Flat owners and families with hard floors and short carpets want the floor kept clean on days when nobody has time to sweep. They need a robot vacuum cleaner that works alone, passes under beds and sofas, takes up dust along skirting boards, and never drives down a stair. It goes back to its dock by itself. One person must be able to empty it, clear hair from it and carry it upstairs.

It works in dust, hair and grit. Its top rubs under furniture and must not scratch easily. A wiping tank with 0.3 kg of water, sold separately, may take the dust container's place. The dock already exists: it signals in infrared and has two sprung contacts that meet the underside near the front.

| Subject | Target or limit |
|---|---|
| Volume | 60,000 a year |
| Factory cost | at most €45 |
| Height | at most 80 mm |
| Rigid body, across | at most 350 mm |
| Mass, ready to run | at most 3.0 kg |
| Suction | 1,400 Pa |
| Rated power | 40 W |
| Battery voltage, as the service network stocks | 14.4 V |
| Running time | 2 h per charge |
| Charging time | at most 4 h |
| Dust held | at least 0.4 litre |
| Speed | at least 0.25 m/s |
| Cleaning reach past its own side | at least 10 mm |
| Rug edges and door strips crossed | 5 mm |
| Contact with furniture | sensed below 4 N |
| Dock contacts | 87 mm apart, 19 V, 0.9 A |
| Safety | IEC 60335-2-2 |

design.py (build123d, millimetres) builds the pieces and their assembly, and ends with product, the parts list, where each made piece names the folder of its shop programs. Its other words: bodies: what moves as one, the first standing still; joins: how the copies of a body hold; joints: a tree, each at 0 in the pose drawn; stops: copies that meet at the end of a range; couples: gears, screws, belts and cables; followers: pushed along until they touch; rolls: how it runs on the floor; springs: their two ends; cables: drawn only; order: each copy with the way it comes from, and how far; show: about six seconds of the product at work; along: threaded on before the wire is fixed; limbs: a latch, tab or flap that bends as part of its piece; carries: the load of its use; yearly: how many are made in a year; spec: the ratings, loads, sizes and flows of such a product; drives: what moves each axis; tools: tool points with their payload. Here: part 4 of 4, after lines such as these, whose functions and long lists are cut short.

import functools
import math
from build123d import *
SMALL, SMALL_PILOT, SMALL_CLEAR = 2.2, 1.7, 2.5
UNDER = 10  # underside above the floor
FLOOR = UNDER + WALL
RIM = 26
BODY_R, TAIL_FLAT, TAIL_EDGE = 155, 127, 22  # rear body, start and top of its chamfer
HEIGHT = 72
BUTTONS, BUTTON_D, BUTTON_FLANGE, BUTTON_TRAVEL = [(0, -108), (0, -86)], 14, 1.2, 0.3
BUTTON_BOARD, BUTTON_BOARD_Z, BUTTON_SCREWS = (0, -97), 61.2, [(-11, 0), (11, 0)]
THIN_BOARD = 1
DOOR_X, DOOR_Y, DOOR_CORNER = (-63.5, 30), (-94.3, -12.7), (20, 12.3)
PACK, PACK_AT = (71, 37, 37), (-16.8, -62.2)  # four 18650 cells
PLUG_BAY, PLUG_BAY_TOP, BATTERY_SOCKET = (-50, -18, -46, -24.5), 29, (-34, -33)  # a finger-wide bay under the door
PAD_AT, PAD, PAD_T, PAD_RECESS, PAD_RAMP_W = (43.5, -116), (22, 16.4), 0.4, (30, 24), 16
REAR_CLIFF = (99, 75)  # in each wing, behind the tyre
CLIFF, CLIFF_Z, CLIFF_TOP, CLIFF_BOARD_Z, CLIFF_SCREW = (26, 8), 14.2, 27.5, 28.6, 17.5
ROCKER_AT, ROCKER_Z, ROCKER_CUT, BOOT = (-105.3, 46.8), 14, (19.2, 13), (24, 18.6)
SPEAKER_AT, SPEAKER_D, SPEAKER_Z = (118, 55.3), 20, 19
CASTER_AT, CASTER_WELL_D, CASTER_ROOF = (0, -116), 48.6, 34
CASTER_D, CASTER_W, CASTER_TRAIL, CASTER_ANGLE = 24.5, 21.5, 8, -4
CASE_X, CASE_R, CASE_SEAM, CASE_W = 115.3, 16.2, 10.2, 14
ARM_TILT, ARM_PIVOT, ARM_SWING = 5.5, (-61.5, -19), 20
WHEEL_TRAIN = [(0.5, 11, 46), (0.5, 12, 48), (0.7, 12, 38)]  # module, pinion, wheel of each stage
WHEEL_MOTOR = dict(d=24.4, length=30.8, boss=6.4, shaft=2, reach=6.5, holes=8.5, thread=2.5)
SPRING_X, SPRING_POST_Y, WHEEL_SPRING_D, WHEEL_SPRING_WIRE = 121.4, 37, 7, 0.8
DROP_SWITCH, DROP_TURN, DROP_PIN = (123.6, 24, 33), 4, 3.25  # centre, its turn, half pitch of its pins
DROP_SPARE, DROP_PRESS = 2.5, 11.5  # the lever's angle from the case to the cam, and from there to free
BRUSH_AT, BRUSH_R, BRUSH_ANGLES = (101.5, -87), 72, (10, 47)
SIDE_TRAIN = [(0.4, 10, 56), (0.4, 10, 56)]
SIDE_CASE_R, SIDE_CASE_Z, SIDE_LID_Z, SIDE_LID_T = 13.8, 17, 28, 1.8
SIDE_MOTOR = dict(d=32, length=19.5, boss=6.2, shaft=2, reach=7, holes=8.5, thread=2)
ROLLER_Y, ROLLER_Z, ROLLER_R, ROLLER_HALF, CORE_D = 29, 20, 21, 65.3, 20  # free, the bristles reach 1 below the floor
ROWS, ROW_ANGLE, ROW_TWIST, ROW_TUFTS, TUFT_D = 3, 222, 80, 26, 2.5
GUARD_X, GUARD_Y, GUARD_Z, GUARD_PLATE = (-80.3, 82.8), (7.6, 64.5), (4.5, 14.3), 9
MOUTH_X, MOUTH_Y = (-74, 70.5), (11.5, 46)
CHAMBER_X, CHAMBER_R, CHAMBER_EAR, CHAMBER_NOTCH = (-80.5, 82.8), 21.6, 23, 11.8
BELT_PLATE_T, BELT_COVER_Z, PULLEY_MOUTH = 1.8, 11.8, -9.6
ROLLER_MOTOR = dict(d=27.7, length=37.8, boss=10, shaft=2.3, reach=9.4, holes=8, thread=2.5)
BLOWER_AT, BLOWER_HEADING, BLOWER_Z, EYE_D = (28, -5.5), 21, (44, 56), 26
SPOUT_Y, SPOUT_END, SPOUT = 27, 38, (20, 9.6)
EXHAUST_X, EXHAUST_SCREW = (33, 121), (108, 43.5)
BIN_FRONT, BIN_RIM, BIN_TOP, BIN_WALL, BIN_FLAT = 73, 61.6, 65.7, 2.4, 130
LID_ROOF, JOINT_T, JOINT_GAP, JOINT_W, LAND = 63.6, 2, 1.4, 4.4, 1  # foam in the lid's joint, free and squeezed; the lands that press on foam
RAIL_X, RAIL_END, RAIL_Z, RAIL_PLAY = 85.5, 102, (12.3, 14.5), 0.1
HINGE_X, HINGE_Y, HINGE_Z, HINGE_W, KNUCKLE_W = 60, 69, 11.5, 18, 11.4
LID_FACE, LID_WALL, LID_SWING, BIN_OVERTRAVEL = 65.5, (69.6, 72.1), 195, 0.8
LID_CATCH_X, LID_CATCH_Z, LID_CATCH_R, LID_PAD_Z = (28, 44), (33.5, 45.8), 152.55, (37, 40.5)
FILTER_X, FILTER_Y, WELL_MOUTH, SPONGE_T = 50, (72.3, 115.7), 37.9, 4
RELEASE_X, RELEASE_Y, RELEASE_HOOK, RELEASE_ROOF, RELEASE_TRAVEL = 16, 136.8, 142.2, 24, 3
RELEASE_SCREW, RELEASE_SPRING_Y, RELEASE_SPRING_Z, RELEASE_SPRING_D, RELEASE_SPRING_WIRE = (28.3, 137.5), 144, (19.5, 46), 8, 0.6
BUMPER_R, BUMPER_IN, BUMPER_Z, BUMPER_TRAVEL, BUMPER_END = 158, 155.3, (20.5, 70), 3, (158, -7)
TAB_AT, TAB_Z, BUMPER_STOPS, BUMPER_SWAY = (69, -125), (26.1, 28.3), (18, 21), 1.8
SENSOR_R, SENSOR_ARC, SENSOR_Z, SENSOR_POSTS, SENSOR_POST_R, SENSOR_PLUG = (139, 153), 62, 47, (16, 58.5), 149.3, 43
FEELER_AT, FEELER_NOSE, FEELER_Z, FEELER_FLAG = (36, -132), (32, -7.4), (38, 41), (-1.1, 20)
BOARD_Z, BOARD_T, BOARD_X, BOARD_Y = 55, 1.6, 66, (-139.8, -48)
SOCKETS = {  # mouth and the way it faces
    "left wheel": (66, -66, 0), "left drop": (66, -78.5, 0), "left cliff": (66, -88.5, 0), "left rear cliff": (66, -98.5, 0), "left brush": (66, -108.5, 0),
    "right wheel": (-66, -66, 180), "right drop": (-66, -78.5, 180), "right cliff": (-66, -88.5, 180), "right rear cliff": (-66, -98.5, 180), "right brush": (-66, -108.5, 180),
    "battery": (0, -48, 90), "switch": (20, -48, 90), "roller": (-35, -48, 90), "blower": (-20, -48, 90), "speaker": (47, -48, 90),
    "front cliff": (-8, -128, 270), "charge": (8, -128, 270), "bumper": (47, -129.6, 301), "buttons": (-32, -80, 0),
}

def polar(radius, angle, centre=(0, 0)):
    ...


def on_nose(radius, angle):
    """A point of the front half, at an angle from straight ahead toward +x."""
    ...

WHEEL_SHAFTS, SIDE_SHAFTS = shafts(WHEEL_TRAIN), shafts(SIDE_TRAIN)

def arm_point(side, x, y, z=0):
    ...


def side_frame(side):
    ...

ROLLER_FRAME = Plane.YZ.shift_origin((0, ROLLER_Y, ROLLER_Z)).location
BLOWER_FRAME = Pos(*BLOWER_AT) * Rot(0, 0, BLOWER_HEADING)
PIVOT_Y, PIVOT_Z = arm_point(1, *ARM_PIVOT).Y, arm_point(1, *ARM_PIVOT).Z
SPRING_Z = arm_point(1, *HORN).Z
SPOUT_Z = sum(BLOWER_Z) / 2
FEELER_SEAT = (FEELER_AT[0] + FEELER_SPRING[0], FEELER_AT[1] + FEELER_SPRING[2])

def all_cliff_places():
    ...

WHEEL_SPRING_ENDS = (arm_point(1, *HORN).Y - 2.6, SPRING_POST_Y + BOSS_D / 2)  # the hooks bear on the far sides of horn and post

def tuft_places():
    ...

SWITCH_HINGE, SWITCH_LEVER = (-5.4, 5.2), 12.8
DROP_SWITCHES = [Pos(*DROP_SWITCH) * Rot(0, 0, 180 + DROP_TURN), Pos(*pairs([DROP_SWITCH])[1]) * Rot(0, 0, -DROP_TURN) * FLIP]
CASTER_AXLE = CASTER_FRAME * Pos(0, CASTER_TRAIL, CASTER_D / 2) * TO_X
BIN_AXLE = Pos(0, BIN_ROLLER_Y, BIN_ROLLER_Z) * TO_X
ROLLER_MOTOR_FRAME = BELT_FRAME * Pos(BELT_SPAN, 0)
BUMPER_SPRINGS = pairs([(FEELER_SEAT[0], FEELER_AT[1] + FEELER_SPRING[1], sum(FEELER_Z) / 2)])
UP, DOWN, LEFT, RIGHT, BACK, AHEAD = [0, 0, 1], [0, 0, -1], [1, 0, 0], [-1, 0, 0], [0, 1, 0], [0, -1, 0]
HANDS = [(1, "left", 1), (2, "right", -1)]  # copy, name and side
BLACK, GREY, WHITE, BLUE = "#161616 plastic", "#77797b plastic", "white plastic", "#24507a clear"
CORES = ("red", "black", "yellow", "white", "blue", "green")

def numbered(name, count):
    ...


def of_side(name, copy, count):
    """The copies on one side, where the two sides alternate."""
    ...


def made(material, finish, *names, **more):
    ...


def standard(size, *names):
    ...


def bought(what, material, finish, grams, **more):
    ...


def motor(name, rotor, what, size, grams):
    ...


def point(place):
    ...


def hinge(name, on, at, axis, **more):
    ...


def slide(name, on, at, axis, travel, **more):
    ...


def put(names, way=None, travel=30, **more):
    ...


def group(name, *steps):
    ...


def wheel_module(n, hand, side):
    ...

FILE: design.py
def brush_module(n, hand, side):
    return [
        group(f"{hand} brush motor", put(f"Brush gear lid-{n}"), put([f"Brush motor-{n}", f"Brush rotor-{n}"], UP), put(of_side("Brush motor screw", n, 2), DOWN), put(f"Brush pinion-{n}", DOWN)),
        group(f"{hand} brush drive", put(f"Brush gear case-{n}"), put(f"Brush gear pin-{n}", UP), put(f"Brush shaft gear-{n}", UP), put(f"First brush gear-{n}", UP), put(f"@{hand} brush motor", UP)),
        group(f"{hand} brush", put(f"Brush hub-{n}"), *[put(name, (*polar(1, BRUSH_ANGLES[n - 1] + 120 * k), 0)) for k, name in enumerate(of_side("Brush tuft", n, 3))])]  # the tufts lie in the mould before the hub is injected


def socket(name):
    """The last two points of a lead that ends in a socket of the main board."""
    x, y, way = SOCKETS[name]
    return [(*polar(reach, way, (x, y)), BOARD_Z + BOARD_T + 2.6) for reach in (6, -2.5)]


def side_cables(n, hand, side):
    flipped = lambda *points: [(side * x, y, z) for x, y, z in points]
    return [
        *lead(0.9, 6, (f"{hand} arm", *arm_point(side, WHEEL_SHAFTS[0] - 13, 0, -WHEEL_MOTOR["length"] - 7)), *flipped((69, -57, 39), (65.5, -60, 46), (72, -64, 51), (78, -66, 55)), *socket(f"{hand} wheel")),
        *lead(0.8, 2, *flipped((127.6, DROP_SWITCH[1] + 5.2, DROP_SWITCH[2]), (129, 35, 38), (133, 33, 48), (136.2, 24, 54), (136.2, 0, 55), (136.2, -24, 55), (131, -52, 58), (108, -74, 59)), *socket(f"{hand} drop")),
        *lead(0.8, 4, *flipped((137, -49, CLIFF_BOARD_Z + THIN_BOARD), (136, -50, 40), (124, -64, 53), (100, -84, 57)), *socket(f"{hand} cliff")),
        *lead(0.8, 4, *flipped((*REAR_CLIFF, CLIFF_BOARD_Z + THIN_BOARD), (100, 73, 37), (122, 55, 38), (136, 44, 40.5), (136.4, 24, 50), (136.2, 0, 51), (136.2, -24, 51), (132.5, -50, 54), (120, -68, 57.5), (100, -90, 60)),
              *socket(f"{hand} rear cliff")),
        *lead(1, 2, *flipped((75.1, -99.6, 52.5), (77.5, -100.5, 57), (77, -105, 59.2)), *socket(f"{hand} brush")),
        *lead(1, 1, *flipped((PAD_AT[0], PAD_AT[1] + 9.5, FLOOR + PAD_T), (42, -105, 26), (27, -104, 39), (14, -122, 43)), (8 + side, -135, 48), (8 + side, -138, 55),
              *[(x + 0.6 * side, y, z) for x, y, z in socket("charge")], first=n - 1)]


def lead(d, cores, *points, first=0):
    """A bundle of cores. Each point is x, y, z, with the name of its body in front unless it is the frame."""
    bodies = [p[0] if isinstance(p[0], str) else "frame" for p in points]
    places = [Vector(p[-3:]) for p in points]
    ways = [(places[min(k + 1, len(places) - 1)] - places[max(k - 1, 0)]).normalized() for k in range(len(places))]
    across = [ways[-1].cross(Vector(UP)).normalized()]
    for way in ways[-2::-1]:
        across.insert(0, (across[0] - way * across[0].dot(way)).normalized())
    radius = d / 2 / math.sin(math.pi / cores) if cores > 1 else 0
    rounded = lambda vector: [round(v, 2) for v in vector]
    return [{"d": d, "finish": CORES[(first + k) % len(CORES)] + " plastic",
             "through": [[body, rounded(at + side * u + way.cross(side) * v), rounded(way)] for body, at, way, side in zip(bodies, places, ways, across)]}
            for k in range(cores) for u, v in [polar(radius, 360 * k / cores)]]


ROLLER_TUFTS = numbered("Roller tuft", ROWS * ROW_TUFTS)
WHEEL_AXES = ["motor", "first gear", "second gear", "wheel"]
WHEEL_GEARS = ["Wheel pinion", "First wheel gear", "Second wheel gear", "Axle gear"]
BRUSH_AXES = ["brush motor", "brush gear", "brush"]
BRUSH_GEARS = ["Brush pinion", "First brush gear", "Brush shaft gear"]
BLOWER = "brushless fan motor 14.4 V 20 W with impeller, scroll and rubber mounts, 1400 Pa"
MICROSWITCH = "lever microswitch D2F-L, 3 A, lever set to switch at 6.8 +- 0.5"
TACTILE = "push-button switch PTS645, 4.3 high, 1.6 N"
ROCKER = "rectangular rocker switch 21 x 15, cut-out 19.2 x 13, 1-pole, 10 A"

product = {
    "name": "Robot vacuum cleaner",
    "yearly": 60000,
    "pieces": {
        **made("ABS", BLACK, "Chassis", "Top cover", "Left side panel", "Right side panel", "Battery door", "Hatch", "Left wheel cover", "Right wheel cover", "Left wheel arm", "Right wheel arm",
               "Left arm lid", "Right arm lid", "Wheel hub", "Roller chamber", "Roller core", "Roller drive plug", "Roller plug", "Roller cap", "Cliff holder", "Sensor shroud",
               "Guard", "Lip clamp", "Bumper", "Left bumper strip", "Right bumper strip", "Bin release"),
        **made("ABS", GREY, "Exhaust duct", "Intake floor", "Intake shell", "Mesh frame"),
        **made("PC", "#1c1416 plastic", "Cliff window", "Bumper window", "Button"),
        **made("PC", BLUE, "Bin base", "Bin lid", "Release plate"),
        **made("acetal (POM)", WHITE, "First wheel gear", "Axle gear", "Brush shaft gear", "Large pulley", "Left bumper arm", "Right bumper arm"),
        **made("PA6", WHITE, "Wheel pinion", "Second wheel gear", "First brush gear", "Small pulley"),
        **made("acetal (POM)", BLACK, "Caster fork", "Bin roller"),
        **made("acetal (POM)", BLACK, "Caster socket", flexible=True),
        **made("PA6", BLACK, "Caster roller", "Brush gear case", "Brush gear lid", "Belt cover"),
        **made("PA6-GF30", BLACK, "Belt plate"),
        **made("PP", WHITE, "Brush hub"),
        **made("TPE", "#5b5d5f rubber", "Tyre"),
        **made("TPE", "#d9d9d6 rubber", "Roller flaps"),
        **made("silicone", "clear", "Switch boot"),
        **made("silicone", "black rubber", "Lip"),
        **made("silicone", "#c8502a rubber", "Bin seal"),
        **made("foam", "dark grey foam", "Eye gasket", "Filter gasket", "Outlet gasket", "Inlet gasket", "Rim gasket", "Side gasket", "Sponge filter"),
        **made("felt", "grey felt", "Felt washer"),
        **made("brass C360", "brass", "Brush pinion"),
        **made("cold-heading steel C10C", "steel", "Axle"),
        **made("cold-heading steel C10C", "zinc steel", "Caster stem", "Arm pivot", "Caster axle"),
        **made("stainless steel 304", "stainless steel", "Bin hinge pin", "Bin roller pin", folder="bin_pin"),
        **made("cold-heading steel C10C", "steel", "Roller stub", "Pulley journal", folder="stub"),
        **made("steel DC01", "nickel", "Charging pad", set=True),
        **made("stainless steel 304", "stainless steel", "Guard wire", set=True),
        **made("spring steel", "steel", "Wheel spring", "Bumper spring", "Release spring"),
        **made("FR4", "green", "Main board", "Button board"),
        **made("FR4", "black", "Sensor board", "Cliff board"),
        **standard("TAPPING 2.9x9.5", "Top screw"),
        **standard("TAPPING 2.2x9.5", "Brush gearbox screw"),
        **standard("TAPPING 2.2x8", "Panel screw", "Door screw", "Board screw", "Wheel cover screw", "Arm lid screw", "Chamber screw", "Belt cover screw", "Exhaust screw", "Intake screw", "Sensor board screw"),
        **standard("TAPPING 2.2x6.5", "Hatch screw", "Cliff screw", "Button board screw", "Lip screw", "Release screw"),
        **standard("TAPPING 2x10", "Strip screw"), **standard("TAPPING 2x12", "Drop switch screw"),
        **standard("ISO7045 M2.5x5", "Wheel motor screw", "Roller motor screw"), **standard("ISO7045 M2x4", "Brush motor screw"),  # each with a patch of thread lock
        **standard("ISO2338 2x12", "Wheel gear pin"), **standard("ISO2338 1.5x12", "Brush gear pin"),
        **standard("BEARING 6800", "Bearing inner ring", "Bearing outer ring"),
        **{name: bought(f"washer-head tapping screw 2.2 x 6.5, head {head}", "steel", "zinc steel", 0.5, threads=[{"male": True, "d": SMALL, "pitch": -0.8, "from": [0, 0, 0], "to": [0, 0, -6.5]}])
           for name, head in (("Spring screw", 7.6), ("Blower screw", 7.6), ("Bumper screw", 10), ("Bumper arm screw", 7.6))},
        **{name: bought("sintered bronze bush 4 x 8 x 4", "sintered bronze", "bronze", 1) for name in ("Axle bush", "Pivot bush")},
        "Roller bush": bought("sintered bronze bush 3 x 6 x 4", "sintered bronze", "bronze", 0.6),
        **motor("Wheel motor", "Wheel rotor", "brushed DC motor 370, 14.4 V 0.5 A, 5600 rpm, with knurled shaft and Hall encoder", WHEEL_MOTOR, 56),
        **motor("Brush motor", "Brush rotor", "brushed DC motor 500, 14.4 V 0.15 A, 6200 rpm, with knurled shaft", SIDE_MOTOR, 45),
        **motor("Roller motor", "Roller rotor", "brushed DC motor 385, 14.4 V 0.8 A, 8400 rpm, with knurled shaft", ROLLER_MOTOR, 76),
        "Belt": bought("timing belt 1.5 mm, 5 wide, endless, 93 teeth", "rubber", "black rubber", 0.8, flexible=True),
        "Blower": bought(BLOWER, "PBT-GF30", BLACK, 75),
        "Impeller": bought(BLOWER, "PBT-GF30", GREY, 30),
        "Blower mount": bought(BLOWER, "rubber", "black rubber", 0.3),
        "Battery": bought("lithium-ion pack 14.4 V 2600 mAh, four 18650 cells, with protection board and thermistor", "lithium-ion cells", "#2a62b8 plastic", 200),
        "Battery socket": bought("keyed panel socket, 3-way, 3.0 pitch, 8.5 A", "pa66", BLACK, 1),
        "Battery plug": bought("keyed cable plug, 3-way, 3.0 pitch, 8.5 A", "pa66", WHITE, 0.7),
        "Main switch": bought(ROCKER, "pa66", BLACK, 2.8),
        "Rocker": bought(ROCKER, "pa66", "#d8404a plastic", 0.9),
        "Drop switch": bought(MICROSWITCH, "pbt", BLACK, 0.5),
        "Drop lever": bought(MICROSWITCH, "stainless steel 301", "stainless steel", 0.1),
        "Tactile switch": bought(TACTILE, "pa6", BLACK, 0.25),
        "Tactile plunger": bought(TACTILE, "pom", GREY, 0.03),
        "Light barrier": bought("slotted light barrier ITR9608, 5 mm slot", "PC", BLACK, 0.7),
        "Cliff emitter": bought("infrared diode 3 mm, 940 nm, 20 mA, rimless", "epoxy", "clear", 0.1),
        "Cliff receiver": bought("infrared phototransistor 3 mm, SFH309FA type, rimless", "epoxy", BLACK, 0.1),
        "Speaker": bought("mylar speaker 20 mm, 8 ohm, 0.5 W", "steel", "zinc steel", 2.5),
        "Top glass": bought("toughened glass plate 290 x 3, back-printed", "glass", "#0c0c0e plastic", 495),  # clear glass over a black print
        "Glass tape": bought("double-sided foam tape 12 x 1.1, 100 long", "foam", "dark grey foam", 0.4),
        "Brush tuft": bought("bundle of nylon brush filaments", "nylon bristles", "#6e6e70 plastic", 0.4, flexible=True),
        "Roller tuft": bought("tuft of nylon bristles, 15.5 long, with its staple", "nylon bristles", BLACK, 0.05, flexible=True),
        "Mesh": bought("nylon filter mesh", "fabric", "white fabric", 0.4),
        "HEPA filter": bought("pleated HEPA filter 99 x 43 x 10.5", "paper", "white paper", 12),
    },
    "bodies": {
        "frame": ["Chassis-1"],
        **{name: copies for n, hand, _ in HANDS for name, copies in {
            f"{hand} arm": [f"{hand.title()} wheel arm-1", f"{hand.title()} arm lid-1", f"Wheel motor-{n}", *of_side("Arm lid screw", n, 3), *of_side("Wheel motor screw", n, 2),
                            *of_side("Wheel gear pin", n, 2), *of_side("Axle bush", n, 2), f"Pivot bush-{n}"],
            f"{hand} motor": [f"Wheel rotor-{n}", f"Wheel pinion-{n}"],
            f"{hand} first gear": [f"First wheel gear-{n}"],
            f"{hand} second gear": [f"Second wheel gear-{n}"],
            f"{hand} wheel": [f"Axle-{n}", f"Axle gear-{n}", f"Wheel hub-{n}", f"Tyre-{n}"],
            f"{hand} drop lever": [f"Drop lever-{n}"],
            f"{hand} brush motor": [f"Brush rotor-{n}", f"Brush pinion-{n}"],
            f"{hand} brush gear": [f"First brush gear-{n}"],
            f"{hand} brush": [f"Brush shaft gear-{n}", f"Brush hub-{n}", f"Felt washer-{n}", *of_side("Brush tuft", n, 3)],
            f"{hand} bumper arm": [f"{hand.title()} bumper arm-1"]}.items()},
        "caster": ["Caster fork-1", "Caster stem-1", "Caster axle-1"],
        "caster roller": ["Caster roller-1"],
        "roller": ["Large pulley-1", "Bearing inner ring-1", "Pulley journal-1", "Roller core-1", "Roller flaps-1", "Roller drive plug-1", "Roller plug-1", "Roller stub-1", *ROLLER_TUFTS],
        "roller motor": ["Roller rotor-1", "Small pulley-1"],
        "fan": ["Impeller-1"],
        "bumper": ["Bumper-1", "Bumper window-1", "Left bumper strip-1", "Right bumper strip-1", "Sensor board-1", "Sensor shroud-1", *numbered("Strip screw", 8), *numbered("Sensor board screw", 4)],
        "bin": ["Bin base-1", "Bin seal-1", "Bin roller pin-1", "Release plate-1", "Release spring-1", *numbered("Bin hinge pin", 2), *numbered("Release screw", 2)],
        "bin lid": ["Bin lid-1", "Mesh frame-1", "Mesh-1", "Sponge filter-1", "HEPA filter-1", "Filter gasket-1", "Rim gasket-1", *numbered("Side gasket", 2)],
        "bin release": ["Bin release-1"],
        "bin roller": ["Bin roller-1"],
        "rocker": ["Rocker-1"],
        **{name: [f"Button-{n}", f"Tactile plunger-{n}"] for n, name in ((1, "start button"), (2, "home button"))},
    },
    "joins": [
        *[[name, other, "glue"] for name in numbered("Glass tape", 4) for other in ("Top glass-1", "Top cover-1")],
        ["Speaker-1", "Chassis-1", "glue"], ["Main switch-1", "Chassis-1", "snap"],
        ["Switch boot-1", "Main switch-1", "press"],  # it is stretched over the rim
        ["Battery socket-1", "Chassis-1", "snap"], ["Battery plug-1", "Battery socket-1", "press"],
        *[[f"Cliff {part}-{n}", f"Cliff board-{n}", "solder"] for part in ("emitter", "receiver") for n in range(1, 6)],
        ["Caster socket-1", "Chassis-1", "snap"], ["Caster stem-1", "Caster fork-1", "press"], ["Caster axle-1", "Caster fork-1", "press"],
        *[joined for n, hand, _ in HANDS for joined in [
            [f"Charging pad-{n}", "Chassis-1", "stake"], [f"Light barrier-{n}", "Main board-1", "solder"], [f"Tactile switch-{n}", "Button board-1", "solder"],
            [f"Arm pivot-{n}", f"{hand.title()} wheel cover-1", "press"], *[[name, f"{hand.title()} wheel arm-1", "press"] for name in [*of_side("Axle bush", n, 2), f"Pivot bush-{n}", *of_side("Wheel gear pin", n, 2)]],
            [f"Wheel pinion-{n}", f"Wheel rotor-{n}", "press"], [f"Wheel hub-{n}", f"Axle-{n}", "press"], [f"Tyre-{n}", f"Wheel hub-{n}", "overmould"],
            [f"Brush pinion-{n}", f"Brush rotor-{n}", "press"], [f"Brush gear pin-{n}", f"Brush gear case-{n}", "press"],
            [f"Brush hub-{n}", f"Brush shaft gear-{n}", "press"],  # two beads click in as well, and it pulls off by hand
            *[[f"Brush hub-{n}", name, "overmould"] for name in of_side("Brush tuft", n, 3)], [f"Guard wire-{n}", "Guard-1", "stake"], [f"Bin hinge pin-{n}", "Bin base-1", "press"]]],
        ["Small pulley-1", "Roller rotor-1", "press"], ["Bearing outer ring-1", "Belt plate-1", "press"], ["Bearing inner ring-1", "Large pulley-1", "press"], ["Pulley journal-1", "Large pulley-1", "press"],
        ["Roller flaps-1", "Roller core-1", "overmould"], ["Roller plug-1", "Roller core-1", "weld"], ["Roller drive plug-1", "Roller core-1", "weld"], ["Roller stub-1", "Roller plug-1", "press"], ["Roller bush-1", "Roller cap-1", "press"],
        *[[name, "Roller core-1", "press"] for name in ROLLER_TUFTS],  # each is driven in with a wire staple
        ["Guard-1", "Chassis-1", "snap"], ["Mesh frame-1", "Bin lid-1", "snap"], ["Filter gasket-1", "HEPA filter-1", "glue"],
        ["Intake shell-1", "Intake floor-1", "weld"], ["Eye gasket-1", "Intake floor-1", "glue"], ["Outlet gasket-1", "Intake shell-1", "glue"], ["Inlet gasket-1", "Roller chamber-1", "glue"],
        *[[name, "Bin lid-1", "glue"] for name in ("Rim gasket-1", *numbered("Side gasket", 2))],
        ["Bumper window-1", "Bumper-1", "glue"], ["Bin seal-1", "Bin base-1", "clamp"], ["Bin roller pin-1", "Bin base-1", "press"], ["Mesh-1", "Mesh frame-1", "glue"],
    ],
    "joints": [
        *[joint for n, hand, side in HANDS for joint in [
            hinge(f"{hand} arm", "frame", (side * CASE_X, PIVOT_Y, PIVOT_Z), RIGHT, range=[0, ARM_SWING], lifted=True),
            *[hinge(f"{hand} {name}", f"{hand} arm", arm_point(side, x, 0), LEFT) for name, x in zip(WHEEL_AXES, WHEEL_SHAFTS)],
            hinge(f"{hand} drop lever", "frame", point(DROP_SWITCHES[n - 1] * Pos(*SWITCH_HINGE)), [0, 0, side], range=[0, DROP_PRESS]),
            *[hinge(f"{hand} {name}", "frame", point(side_frame(side) * Pos(x, 0, SIDE_CASE_Z)), [0, 0, -side]) for name, x in zip(BRUSH_AXES, SIDE_SHAFTS)],
            hinge(f"{hand} bumper arm", "frame", (side * FEELER_AT[0], FEELER_AT[1], FEELER_Z[0]), [0, 0, side], range=[0, 6])]],
        hinge("caster", "frame", (*CASTER_AT, CASTER_ROOF), UP),
        hinge("caster roller", "caster", point(CASTER_AXLE), (*polar(1, CASTER_ANGLE), 0)),
        hinge("roller", "frame", (0, ROLLER_Y, ROLLER_Z), LEFT),
        hinge("roller motor", "frame", point(ROLLER_MOTOR_FRAME), LEFT),
        hinge("fan", "frame", (*BLOWER_AT, SPOUT_Z), DOWN),
        slide("bumper", "frame", (0, TAB_AT[1], TAB_Z[0]), BACK, BUMPER_TRAVEL),  # a knock on one flank rocks it about the other post
        slide("bin", "frame", (0, BIN_FRONT, RAIL_Z[1]), BACK, 100, comes_out=True, after={"bin release": RELEASE_TRAVEL}),
        slide("bin release", "bin", (0, RELEASE_SPRING_Y, RELEASE_SPRING_Z[1]), DOWN, RELEASE_TRAVEL),
        hinge("bin lid", "bin", (0, HINGE_Y, HINGE_Z), LEFT, range=[0, LID_SWING], after={"bin release": RELEASE_TRAVEL, "bin": 210, "lid catch": 5}, holds_by="hand", lifted=True),  # opened with the bin taken out and in the hand
        hinge("bin roller", "bin", point(BIN_AXLE), LEFT),
        hinge("rocker", "frame", (*ROCKER_AT, ROCKER_Z - 1), AHEAD, range=[0, 20], holds_by=["Rocker-1", "Main switch-1"]),
        *[slide(name, "frame", (*at, HEIGHT), DOWN, BUTTON_TRAVEL) for name, at in zip(("start button", "home button"), BUTTONS)],
    ],
    "limbs": [{"name": "lid catch", "of": "Bin lid-1", "box": [[LID_CATCH_X[0] - 4, 140, RIM], [LID_CATCH_X[1] + 4, BODY_R, LID_ROOF - 0.6]],
               "at": [*polar(LID_CATCH_R - 1, 76.3), LID_ROOF - 0.6], "axis": [*polar(1, 166.3), 0], "range": [0, 5]}],
    "stops": [{"joint": f"{hand} arm", "at": at, "between": between} for _, hand, _ in HANDS
              for at, between in ((0, [f"{hand.title()} arm lid-1", "Top cover-1"]), (ARM_SWING, [f"{hand.title()} wheel arm-1", f"{hand.title()} wheel cover-1"]))],
    "couples": [
        *[{"follows": f"{hand} {axes[k]}", "drive": f"{hand} {axes[k + 1]}", "ratio": -wheel / pinion, "between": [f"{gears[k]}-{n}", f"{gears[k + 1]}-{n}"]}
          for n, hand, _ in HANDS for axes, gears, train in ((WHEEL_AXES, WHEEL_GEARS, WHEEL_TRAIN), (BRUSH_AXES, BRUSH_GEARS, SIDE_TRAIN)) for k, (_, pinion, wheel) in reversed(list(enumerate(train)))],
        {"follows": "roller motor", "drive": "roller", "between": ["Small pulley-1", "Large pulley-1"], "belt": "Belt-1"},
    ],
    "followers": [follower for n, hand, _ in HANDS for follower in [
        {"joint": f"{hand} bumper arm", "between": [f"{hand.title()} bumper arm-1", "Bumper-1"], "toward": -1},
        {"joint": f"{hand} drop lever", "between": [f"Drop lever-{n}", f"{hand.title()} wheel arm-1"], "toward": 1}]],
    "springs": [
        *[{"copy": f"Wheel spring-{n}", "from": [f"{hand} arm", [side * SPRING_X, WHEEL_SPRING_ENDS[0], SPRING_Z]], "to": ["frame", [side * SPRING_X, WHEEL_SPRING_ENDS[1], SPRING_Z]]} for n, hand, side in HANDS],
        *[{"copy": f"Bumper spring-{n}", "from": [f"{hand} bumper arm", list(at)], "to": ["frame", [at[0], FEELER_SEAT[1], at[2]]]} for (n, hand, _), at in zip(HANDS, BUMPER_SPRINGS)],
        {"copy": "Release spring-1", "from": ["bin", [0, RELEASE_SPRING_Y, RELEASE_SPRING_Z[0]]], "to": ["bin release", [0, RELEASE_SPRING_Y, RELEASE_SPRING_Z[1]]]},
    ],
    "rolls": {"along": AHEAD, "wheels": [["left wheel", "Tyre-1"], ["right wheel", "Tyre-2"], ["caster roller", "Caster roller-1"]]},
    "carries": [{"on": ["Bin base-1"], "newtons": 1.5}],  # half a litre of dust
    "tools": [{"on": "Bin base-1", "at": [0, sum(FILTER_Y) / 2, UNDER + BIN_WALL], "payload_kg": 0.3}],  # the water of the wiping tank, which takes the bin's place
    "drives": [
        *[{"joint": f"{hand} wheel", "by": [f"Wheel motor-{n}", f"Wheel rotor-{n}"], "rated": 0.2, "peak": 0.45, "speed": 510} for n, hand, _ in HANDS],
        *[{"joint": f"{hand} brush", "by": [f"Brush motor-{n}", f"Brush rotor-{n}"], "rated": 0.035, "peak": 0.15, "speed": 1020} for n, hand, _ in HANDS],
        {"joint": "roller", "by": ["Roller motor-1", "Roller rotor-1"], "rated": 0.04, "peak": 0.2, "speed": 8400},
        {"joint": "fan", "by": ["Blower-1", "Impeller-1"], "rated": 0.005, "peak": 0.01, "speed": 90000},
    ],

    # Battery rail: 14.4 V, 3.5 A (6.2 A peak) from the pack's protection board, through 8.5 A plugs, a slow 5 A fuse and the 10 A rocker, which cuts every drive.
    #   Wheel motors: one DRV8871 bridge each (0.5 A limit, which spares the gears), on six-core leads that also carry the Hall encoders.
    #   Roller: a DRV8871 that limits it to 2.7 A, with a 1 W shunt and an 8.5 A plug, on a two-core lead.
    #   Side brushes (0.5 A each): low-side MOSFETs with shunts and flyback diodes, on two-core leads.
    #   Blower: 1.4 A, with its own commutation, PWM input and speed output, on a four-core lead.
    # Dock rail: 19 V, 0.9 A (a 1 A adapter) from the two pads to a CN3704 charger (16.8 V, 0.83 A, trickle start, the pack's thermistor), which feeds the pack ahead of the rocker and needs no controller.
    # Logic rail: 3.3 V, 0.19 A from the regulator, fed by the battery rail or the dock, for the controller, cliff boards, bumper sensors, drop switches, buttons and speaker;
    #   encoders and light barriers are switched off when it sleeps.
    "cables": [
        *[core for hand in HANDS for core in side_cables(*hand)],
        *lead(1.5, 3, (-44, PACK_AT[1] + PACK[1] / 2, 23), (-45, -37, 22), (-45, -30, 18), (-39, -29, 15.4), (-34.5, -32, 16), (*BATTERY_SOCKET, PLUG_BAY_TOP - 10)),
        *lead(1.5, 3, (*BATTERY_SOCKET, PLUG_BAY_TOP + 12), (-32, -32, 47), (-24, -27, 53), (-12, -28, 56), (-2, -35, 59), *socket("battery")),
        *lead(1.6, 2, (ROCKER_AT[0] + 3.5, ROCKER_AT[1], ROCKER_Z + 20), (-97, 47, 44), (-86, 43, 55), (-62, 30, 57), (-38, 18, 55), (-29, -5, 56), (-18, -25, 61), (2, -33, 62.5), (14, -36, 61), *socket("switch")),
        *lead(1.3, 2, (-39.5, -8.2, 40.6), (-32, -12, 42), (-30, -26, 52), *socket("roller")),
        *lead(1, 4, (BLOWER_AT[0], BLOWER_AT[1] - 13, 36), (23, -26, 36), (8, -27, 37), (-11, -23, 41), (-19, -32, 54), *socket("blower")),
        *lead(0.8, 2, (SPEAKER_AT[0], SPEAKER_AT[1] - 6, SPEAKER_Z + 2.5), (115, 47, 30), (99, 44, 34), (89, 39, 36), (88, 25, 38), (88, 0, 42), (78, -17, 52), (58, -30, 58), *socket("speaker")),
        *lead(0.8, 4, (0, -146, CLIFF_BOARD_Z + THIN_BOARD), (-1, -145.5, 38), (-6, -137, 43), (-8, -137, 53), *socket("front cliff")),
        *lead(0.6, 13, ("bumper", *on_nose(146, SENSOR_PLUG), SENSOR_Z + THIN_BOARD), ("bumper", *on_nose(143, 42), 55), (*on_nose(137, 36), 57), (*on_nose(138, 29), 58.5), (*on_nose(142.5, 24.5), 59), *socket("bumper")),
        *lead(0.7, 5, (-7.2, -115, BUTTON_BOARD_Z + THIN_BOARD), (-13, -117, 64.5), (-26, -120, 64), (-40, -112, 64), (-43, -92, 64), (-44, -68, 64), (-50, -44, 64),  # 240 long, so that the top lies beside the robot while it is plugged
              (-54, -26, 63), (-44, -16, 63), (-31, -24, 64), (-27, -44, 64.6), (-19, -62, 64), (-18, -75, 61), *socket("buttons")),
    ],
    "order": [
        *[step for hand in HANDS for step in wheel_module(*hand) + brush_module(*hand)],
        group("pulley", put("Large pulley-1"), put("Pulley journal-1", RIGHT)),
        group("belt drive", put("Belt plate-1"), put(["Bearing outer ring-1", "Bearing inner ring-1"], RIGHT), put(["Roller motor-1", "Roller rotor-1"], LEFT), put(numbered("Roller motor screw", 2), RIGHT),
              put("@pulley", RIGHT), put("Small pulley-1", RIGHT), put("Belt-1", in_place="wound"), put("Belt cover-1", RIGHT), put("Belt cover screw-3", RIGHT)),  # the belt is rolled on over the large pulley's open side
        group("chamber", put("Roller chamber-1"), put("@belt drive", RIGHT, 60), put(numbered("Belt cover screw", 2), RIGHT), put("Inlet gasket-1", BACK)),
        group("intake", put("Intake floor-1"), put("Intake shell-1", UP), put("Eye gasket-1", DOWN), put("Outlet gasket-1", BACK)),
        group("blower", put(["Blower-1", "Impeller-1", *numbered("Blower mount", 3)]), put("Exhaust duct-1", (*polar(1, BLOWER_HEADING), 0))),
        group("bumper", put("Bumper-1"), put("Bumper window-1", BACK)),
        *[group(f"cliff sensor {n}", put(f"Cliff holder-{n}"), put(f"Cliff emitter-{n}", -place.y_axis.direction, 10), put(f"Cliff receiver-{n}", place.y_axis.direction, 10), put(f"Cliff board-{n}", UP, 10))
          for n, place in enumerate(all_cliff_places(), 1)],
        group("main board", put("Main board-1"), put(numbered("Light barrier", 2), DOWN)),
        group("button board", put("Button board-1"), *[put([f"Tactile switch-{n}", f"Tactile plunger-{n}"], UP) for n in (1, 2)]),
        group("top", put("Top cover-1"), put("@button board", DOWN), put(numbered("Button board screw", 2), DOWN), put(numbered("Button", 2), UP), put(numbered("Glass tape", 4), UP), put("Top glass-1", UP)),
        group("switch", put(["Main switch-1", "Rocker-1"]), put("Switch boot-1", DOWN)),
        group("caster roller", put("Caster roller-1"), put("Caster axle-1", (*polar(-1, CASTER_ANGLE), 0), 40)),
        group("caster", put("Caster fork-1"), put("Caster stem-1", UP), put("@caster roller", DOWN)),
        group("roller cap", put("Roller cap-1"), put("Roller bush-1", RIGHT)),
        group("roller", put("Roller core-1"), put("Roller flaps-1", in_place="poured"),  # injected round the core
              *[put(name, (ROLLER_FRAME * place).z_axis.direction, 15) for name, place in zip(ROLLER_TUFTS, tuft_places())],
              put("Roller drive plug-1", RIGHT), put("Roller plug-1", LEFT), put("Roller stub-1", LEFT), put("@roller cap", LEFT)),
        group("guard", put("Guard-1"), put(numbered("Guard wire", 2), DOWN), put("Lip-1", DOWN), put("Lip clamp-1", DOWN), put(numbered("Lip screw", 4), DOWN)),
        group("mesh", put("Mesh frame-1"), put("Mesh-1", UP), put("Sponge filter-1", UP)),
        group("HEPA filter", put("HEPA filter-1"), put("Filter gasket-1", UP)),
        group("bin lid", put("Bin lid-1"), put(numbered("Side gasket", 2), BACK), put("Rim gasket-1", DOWN, 60), put("@HEPA filter", DOWN, 60), put("@mesh", DOWN, 60)),
        group("bin roller", put("Bin roller-1"), put("Bin roller pin-1", RIGHT)),
        group("bin", put("Bin base-1"), put("Bin seal-1", AHEAD), put("@bin roller", DOWN), put("Bin release-1", DOWN, 70), put("Release spring-1", DOWN, 50), put("Release plate-1", DOWN),
              put(numbered("Release screw", 2), DOWN), put("@bin lid", AHEAD, 100), put("Bin hinge pin-1", LEFT, 40), put("Bin hinge pin-2", RIGHT, 40)),
        put("Chassis-1"), put(numbered("Charging pad", 2), DOWN), put(numbered("Hatch", 2), DOWN), put(numbered("Hatch screw", 2), UP, 70), put("@switch", DOWN), put("Caster socket-1", DOWN, 50), put("Speaker-1", UP, 60),
        put("Battery socket-1", DOWN, 50), put(numbered("Cliff window", 5), UP, 60), *[put(f"@cliff sensor {n}", UP, 60) for n in range(1, 6)], put(numbered("Cliff screw", 5), UP, 50),
        put("@left brush drive", UP, 70), put("@right brush drive", UP, 70), put(numbered("Brush gearbox screw", 6), UP, 50),
        put("@chamber", UP, 70), put(numbered("Chamber screw", 4), UP, 60),
        put("@left wheel module", DOWN, 80), put("@right wheel module", DOWN, 80), put(numbered("Wheel cover screw", 8), DOWN),
        *[put([f"Drop switch-{n}", f"Drop lever-{n}"], UP, 40) for n in (1, 2)], put(numbered("Drop switch screw", 2), UP, 50), put(numbered("Wheel spring", 2), UP), put(numbered("Spring screw", 2), UP),
        put("@blower", UP, 50), put(numbered("Blower screw", 3), UP), put("Exhaust screw-1", UP), put("@intake", UP), put(numbered("Intake screw", 2), UP),
        put("@bumper", UP, 70), put(numbered("Bumper screw", 2), UP, 60), put(["Left bumper arm-1", "Right bumper arm-1"], path=[[0, 0, 4], [0, 3, 0], [0, 0, 40]]), put(numbered("Bumper arm screw", 2), UP, 50), put(numbered("Bumper spring", 2), UP, 50),
        put("Sensor board-1", path=[[0, 0, 1], [0, 3, 0], [0, 0, 40]]), put("Sensor shroud-1", UP, 40), put(numbered("Sensor board screw", 4), UP, 40), put("@main board", UP, 40), put(numbered("Board screw", 4), UP),
        put(["Left side panel-1", "Right side panel-1"], UP, 60), put(numbered("Panel screw", 2), UP, 60),
        put("@bin", BACK, 110),
        put("@top", UP, 60), put(numbered("Top screw", 8), DOWN, 40),
        put("Left bumper strip-1", DOWN), put("Right bumper strip-1", DOWN), put(numbered("Strip screw", 8), DOWN),
        put("Battery-1", DOWN, 60), put("Battery plug-1", DOWN), put("Battery door-1", turn={"at": [0, DOOR_Y[1], UNDER], "axis": LEFT, "angle": 4}, path=[[0, -3, -0.2], [0, 0, -30]]), put(numbered("Door screw", 2), DOWN),
        put("@caster", DOWN, 60), put("@roller", turn={"at": [CHAMBER_X[0] - PULLEY_MOUTH, ROLLER_Y, ROLLER_Z - 2], "axis": BACK, "angle": 7.5}, path=[[5.5, 0, -0.72], [0, 0, -50]]), put("@guard", turn={"at": [0, GUARD_Y[0], FLOOR], "axis": RIGHT, "angle": 20}, path=[[0, 4, -1], [0, 0, -30]]),
        put(numbered("Felt washer", 2), DOWN), put("@left brush", DOWN), put("@right brush", DOWN),
    ],
    "show": [
        {"move": {"start button": BUTTON_TRAVEL}, "seconds": 0.3},
        {"move": {"start button": 0, "roll": 350, "left brush": 1080, "right brush": 1080, "roller": 2880, "fan": 7200}, "seconds": 2.4, "steady": True},
        {"move": {"bumper": BUMPER_TRAVEL}, "seconds": 0.3},
        {"move": {"bumper": 0, "caster": 180, "roll": 200, "left brush": 1620, "right brush": 1620, "roller": 4320, "fan": 10800}, "seconds": 1.2},
        {"move": {"bin release": RELEASE_TRAVEL}, "seconds": 0.3},
        {"move": {"bin": 100}, "seconds": 1},
    ],
    "spec": {"size": [None, 316, HEIGHT], "grams": 2700, "volts": 14.4, "watts": 40, "run_hours": 2,
             "flows": [{"of": "air", "bar": 0.014, "in": [0, MOUTH_Y[0] + 2, GUARD_Z[0] + 1], "out": point(BLOWER_FRAME * Pos(EXHAUST_X[1] - 2, SPOUT_Y, SPOUT_Z)), "bore": 4}]},
}
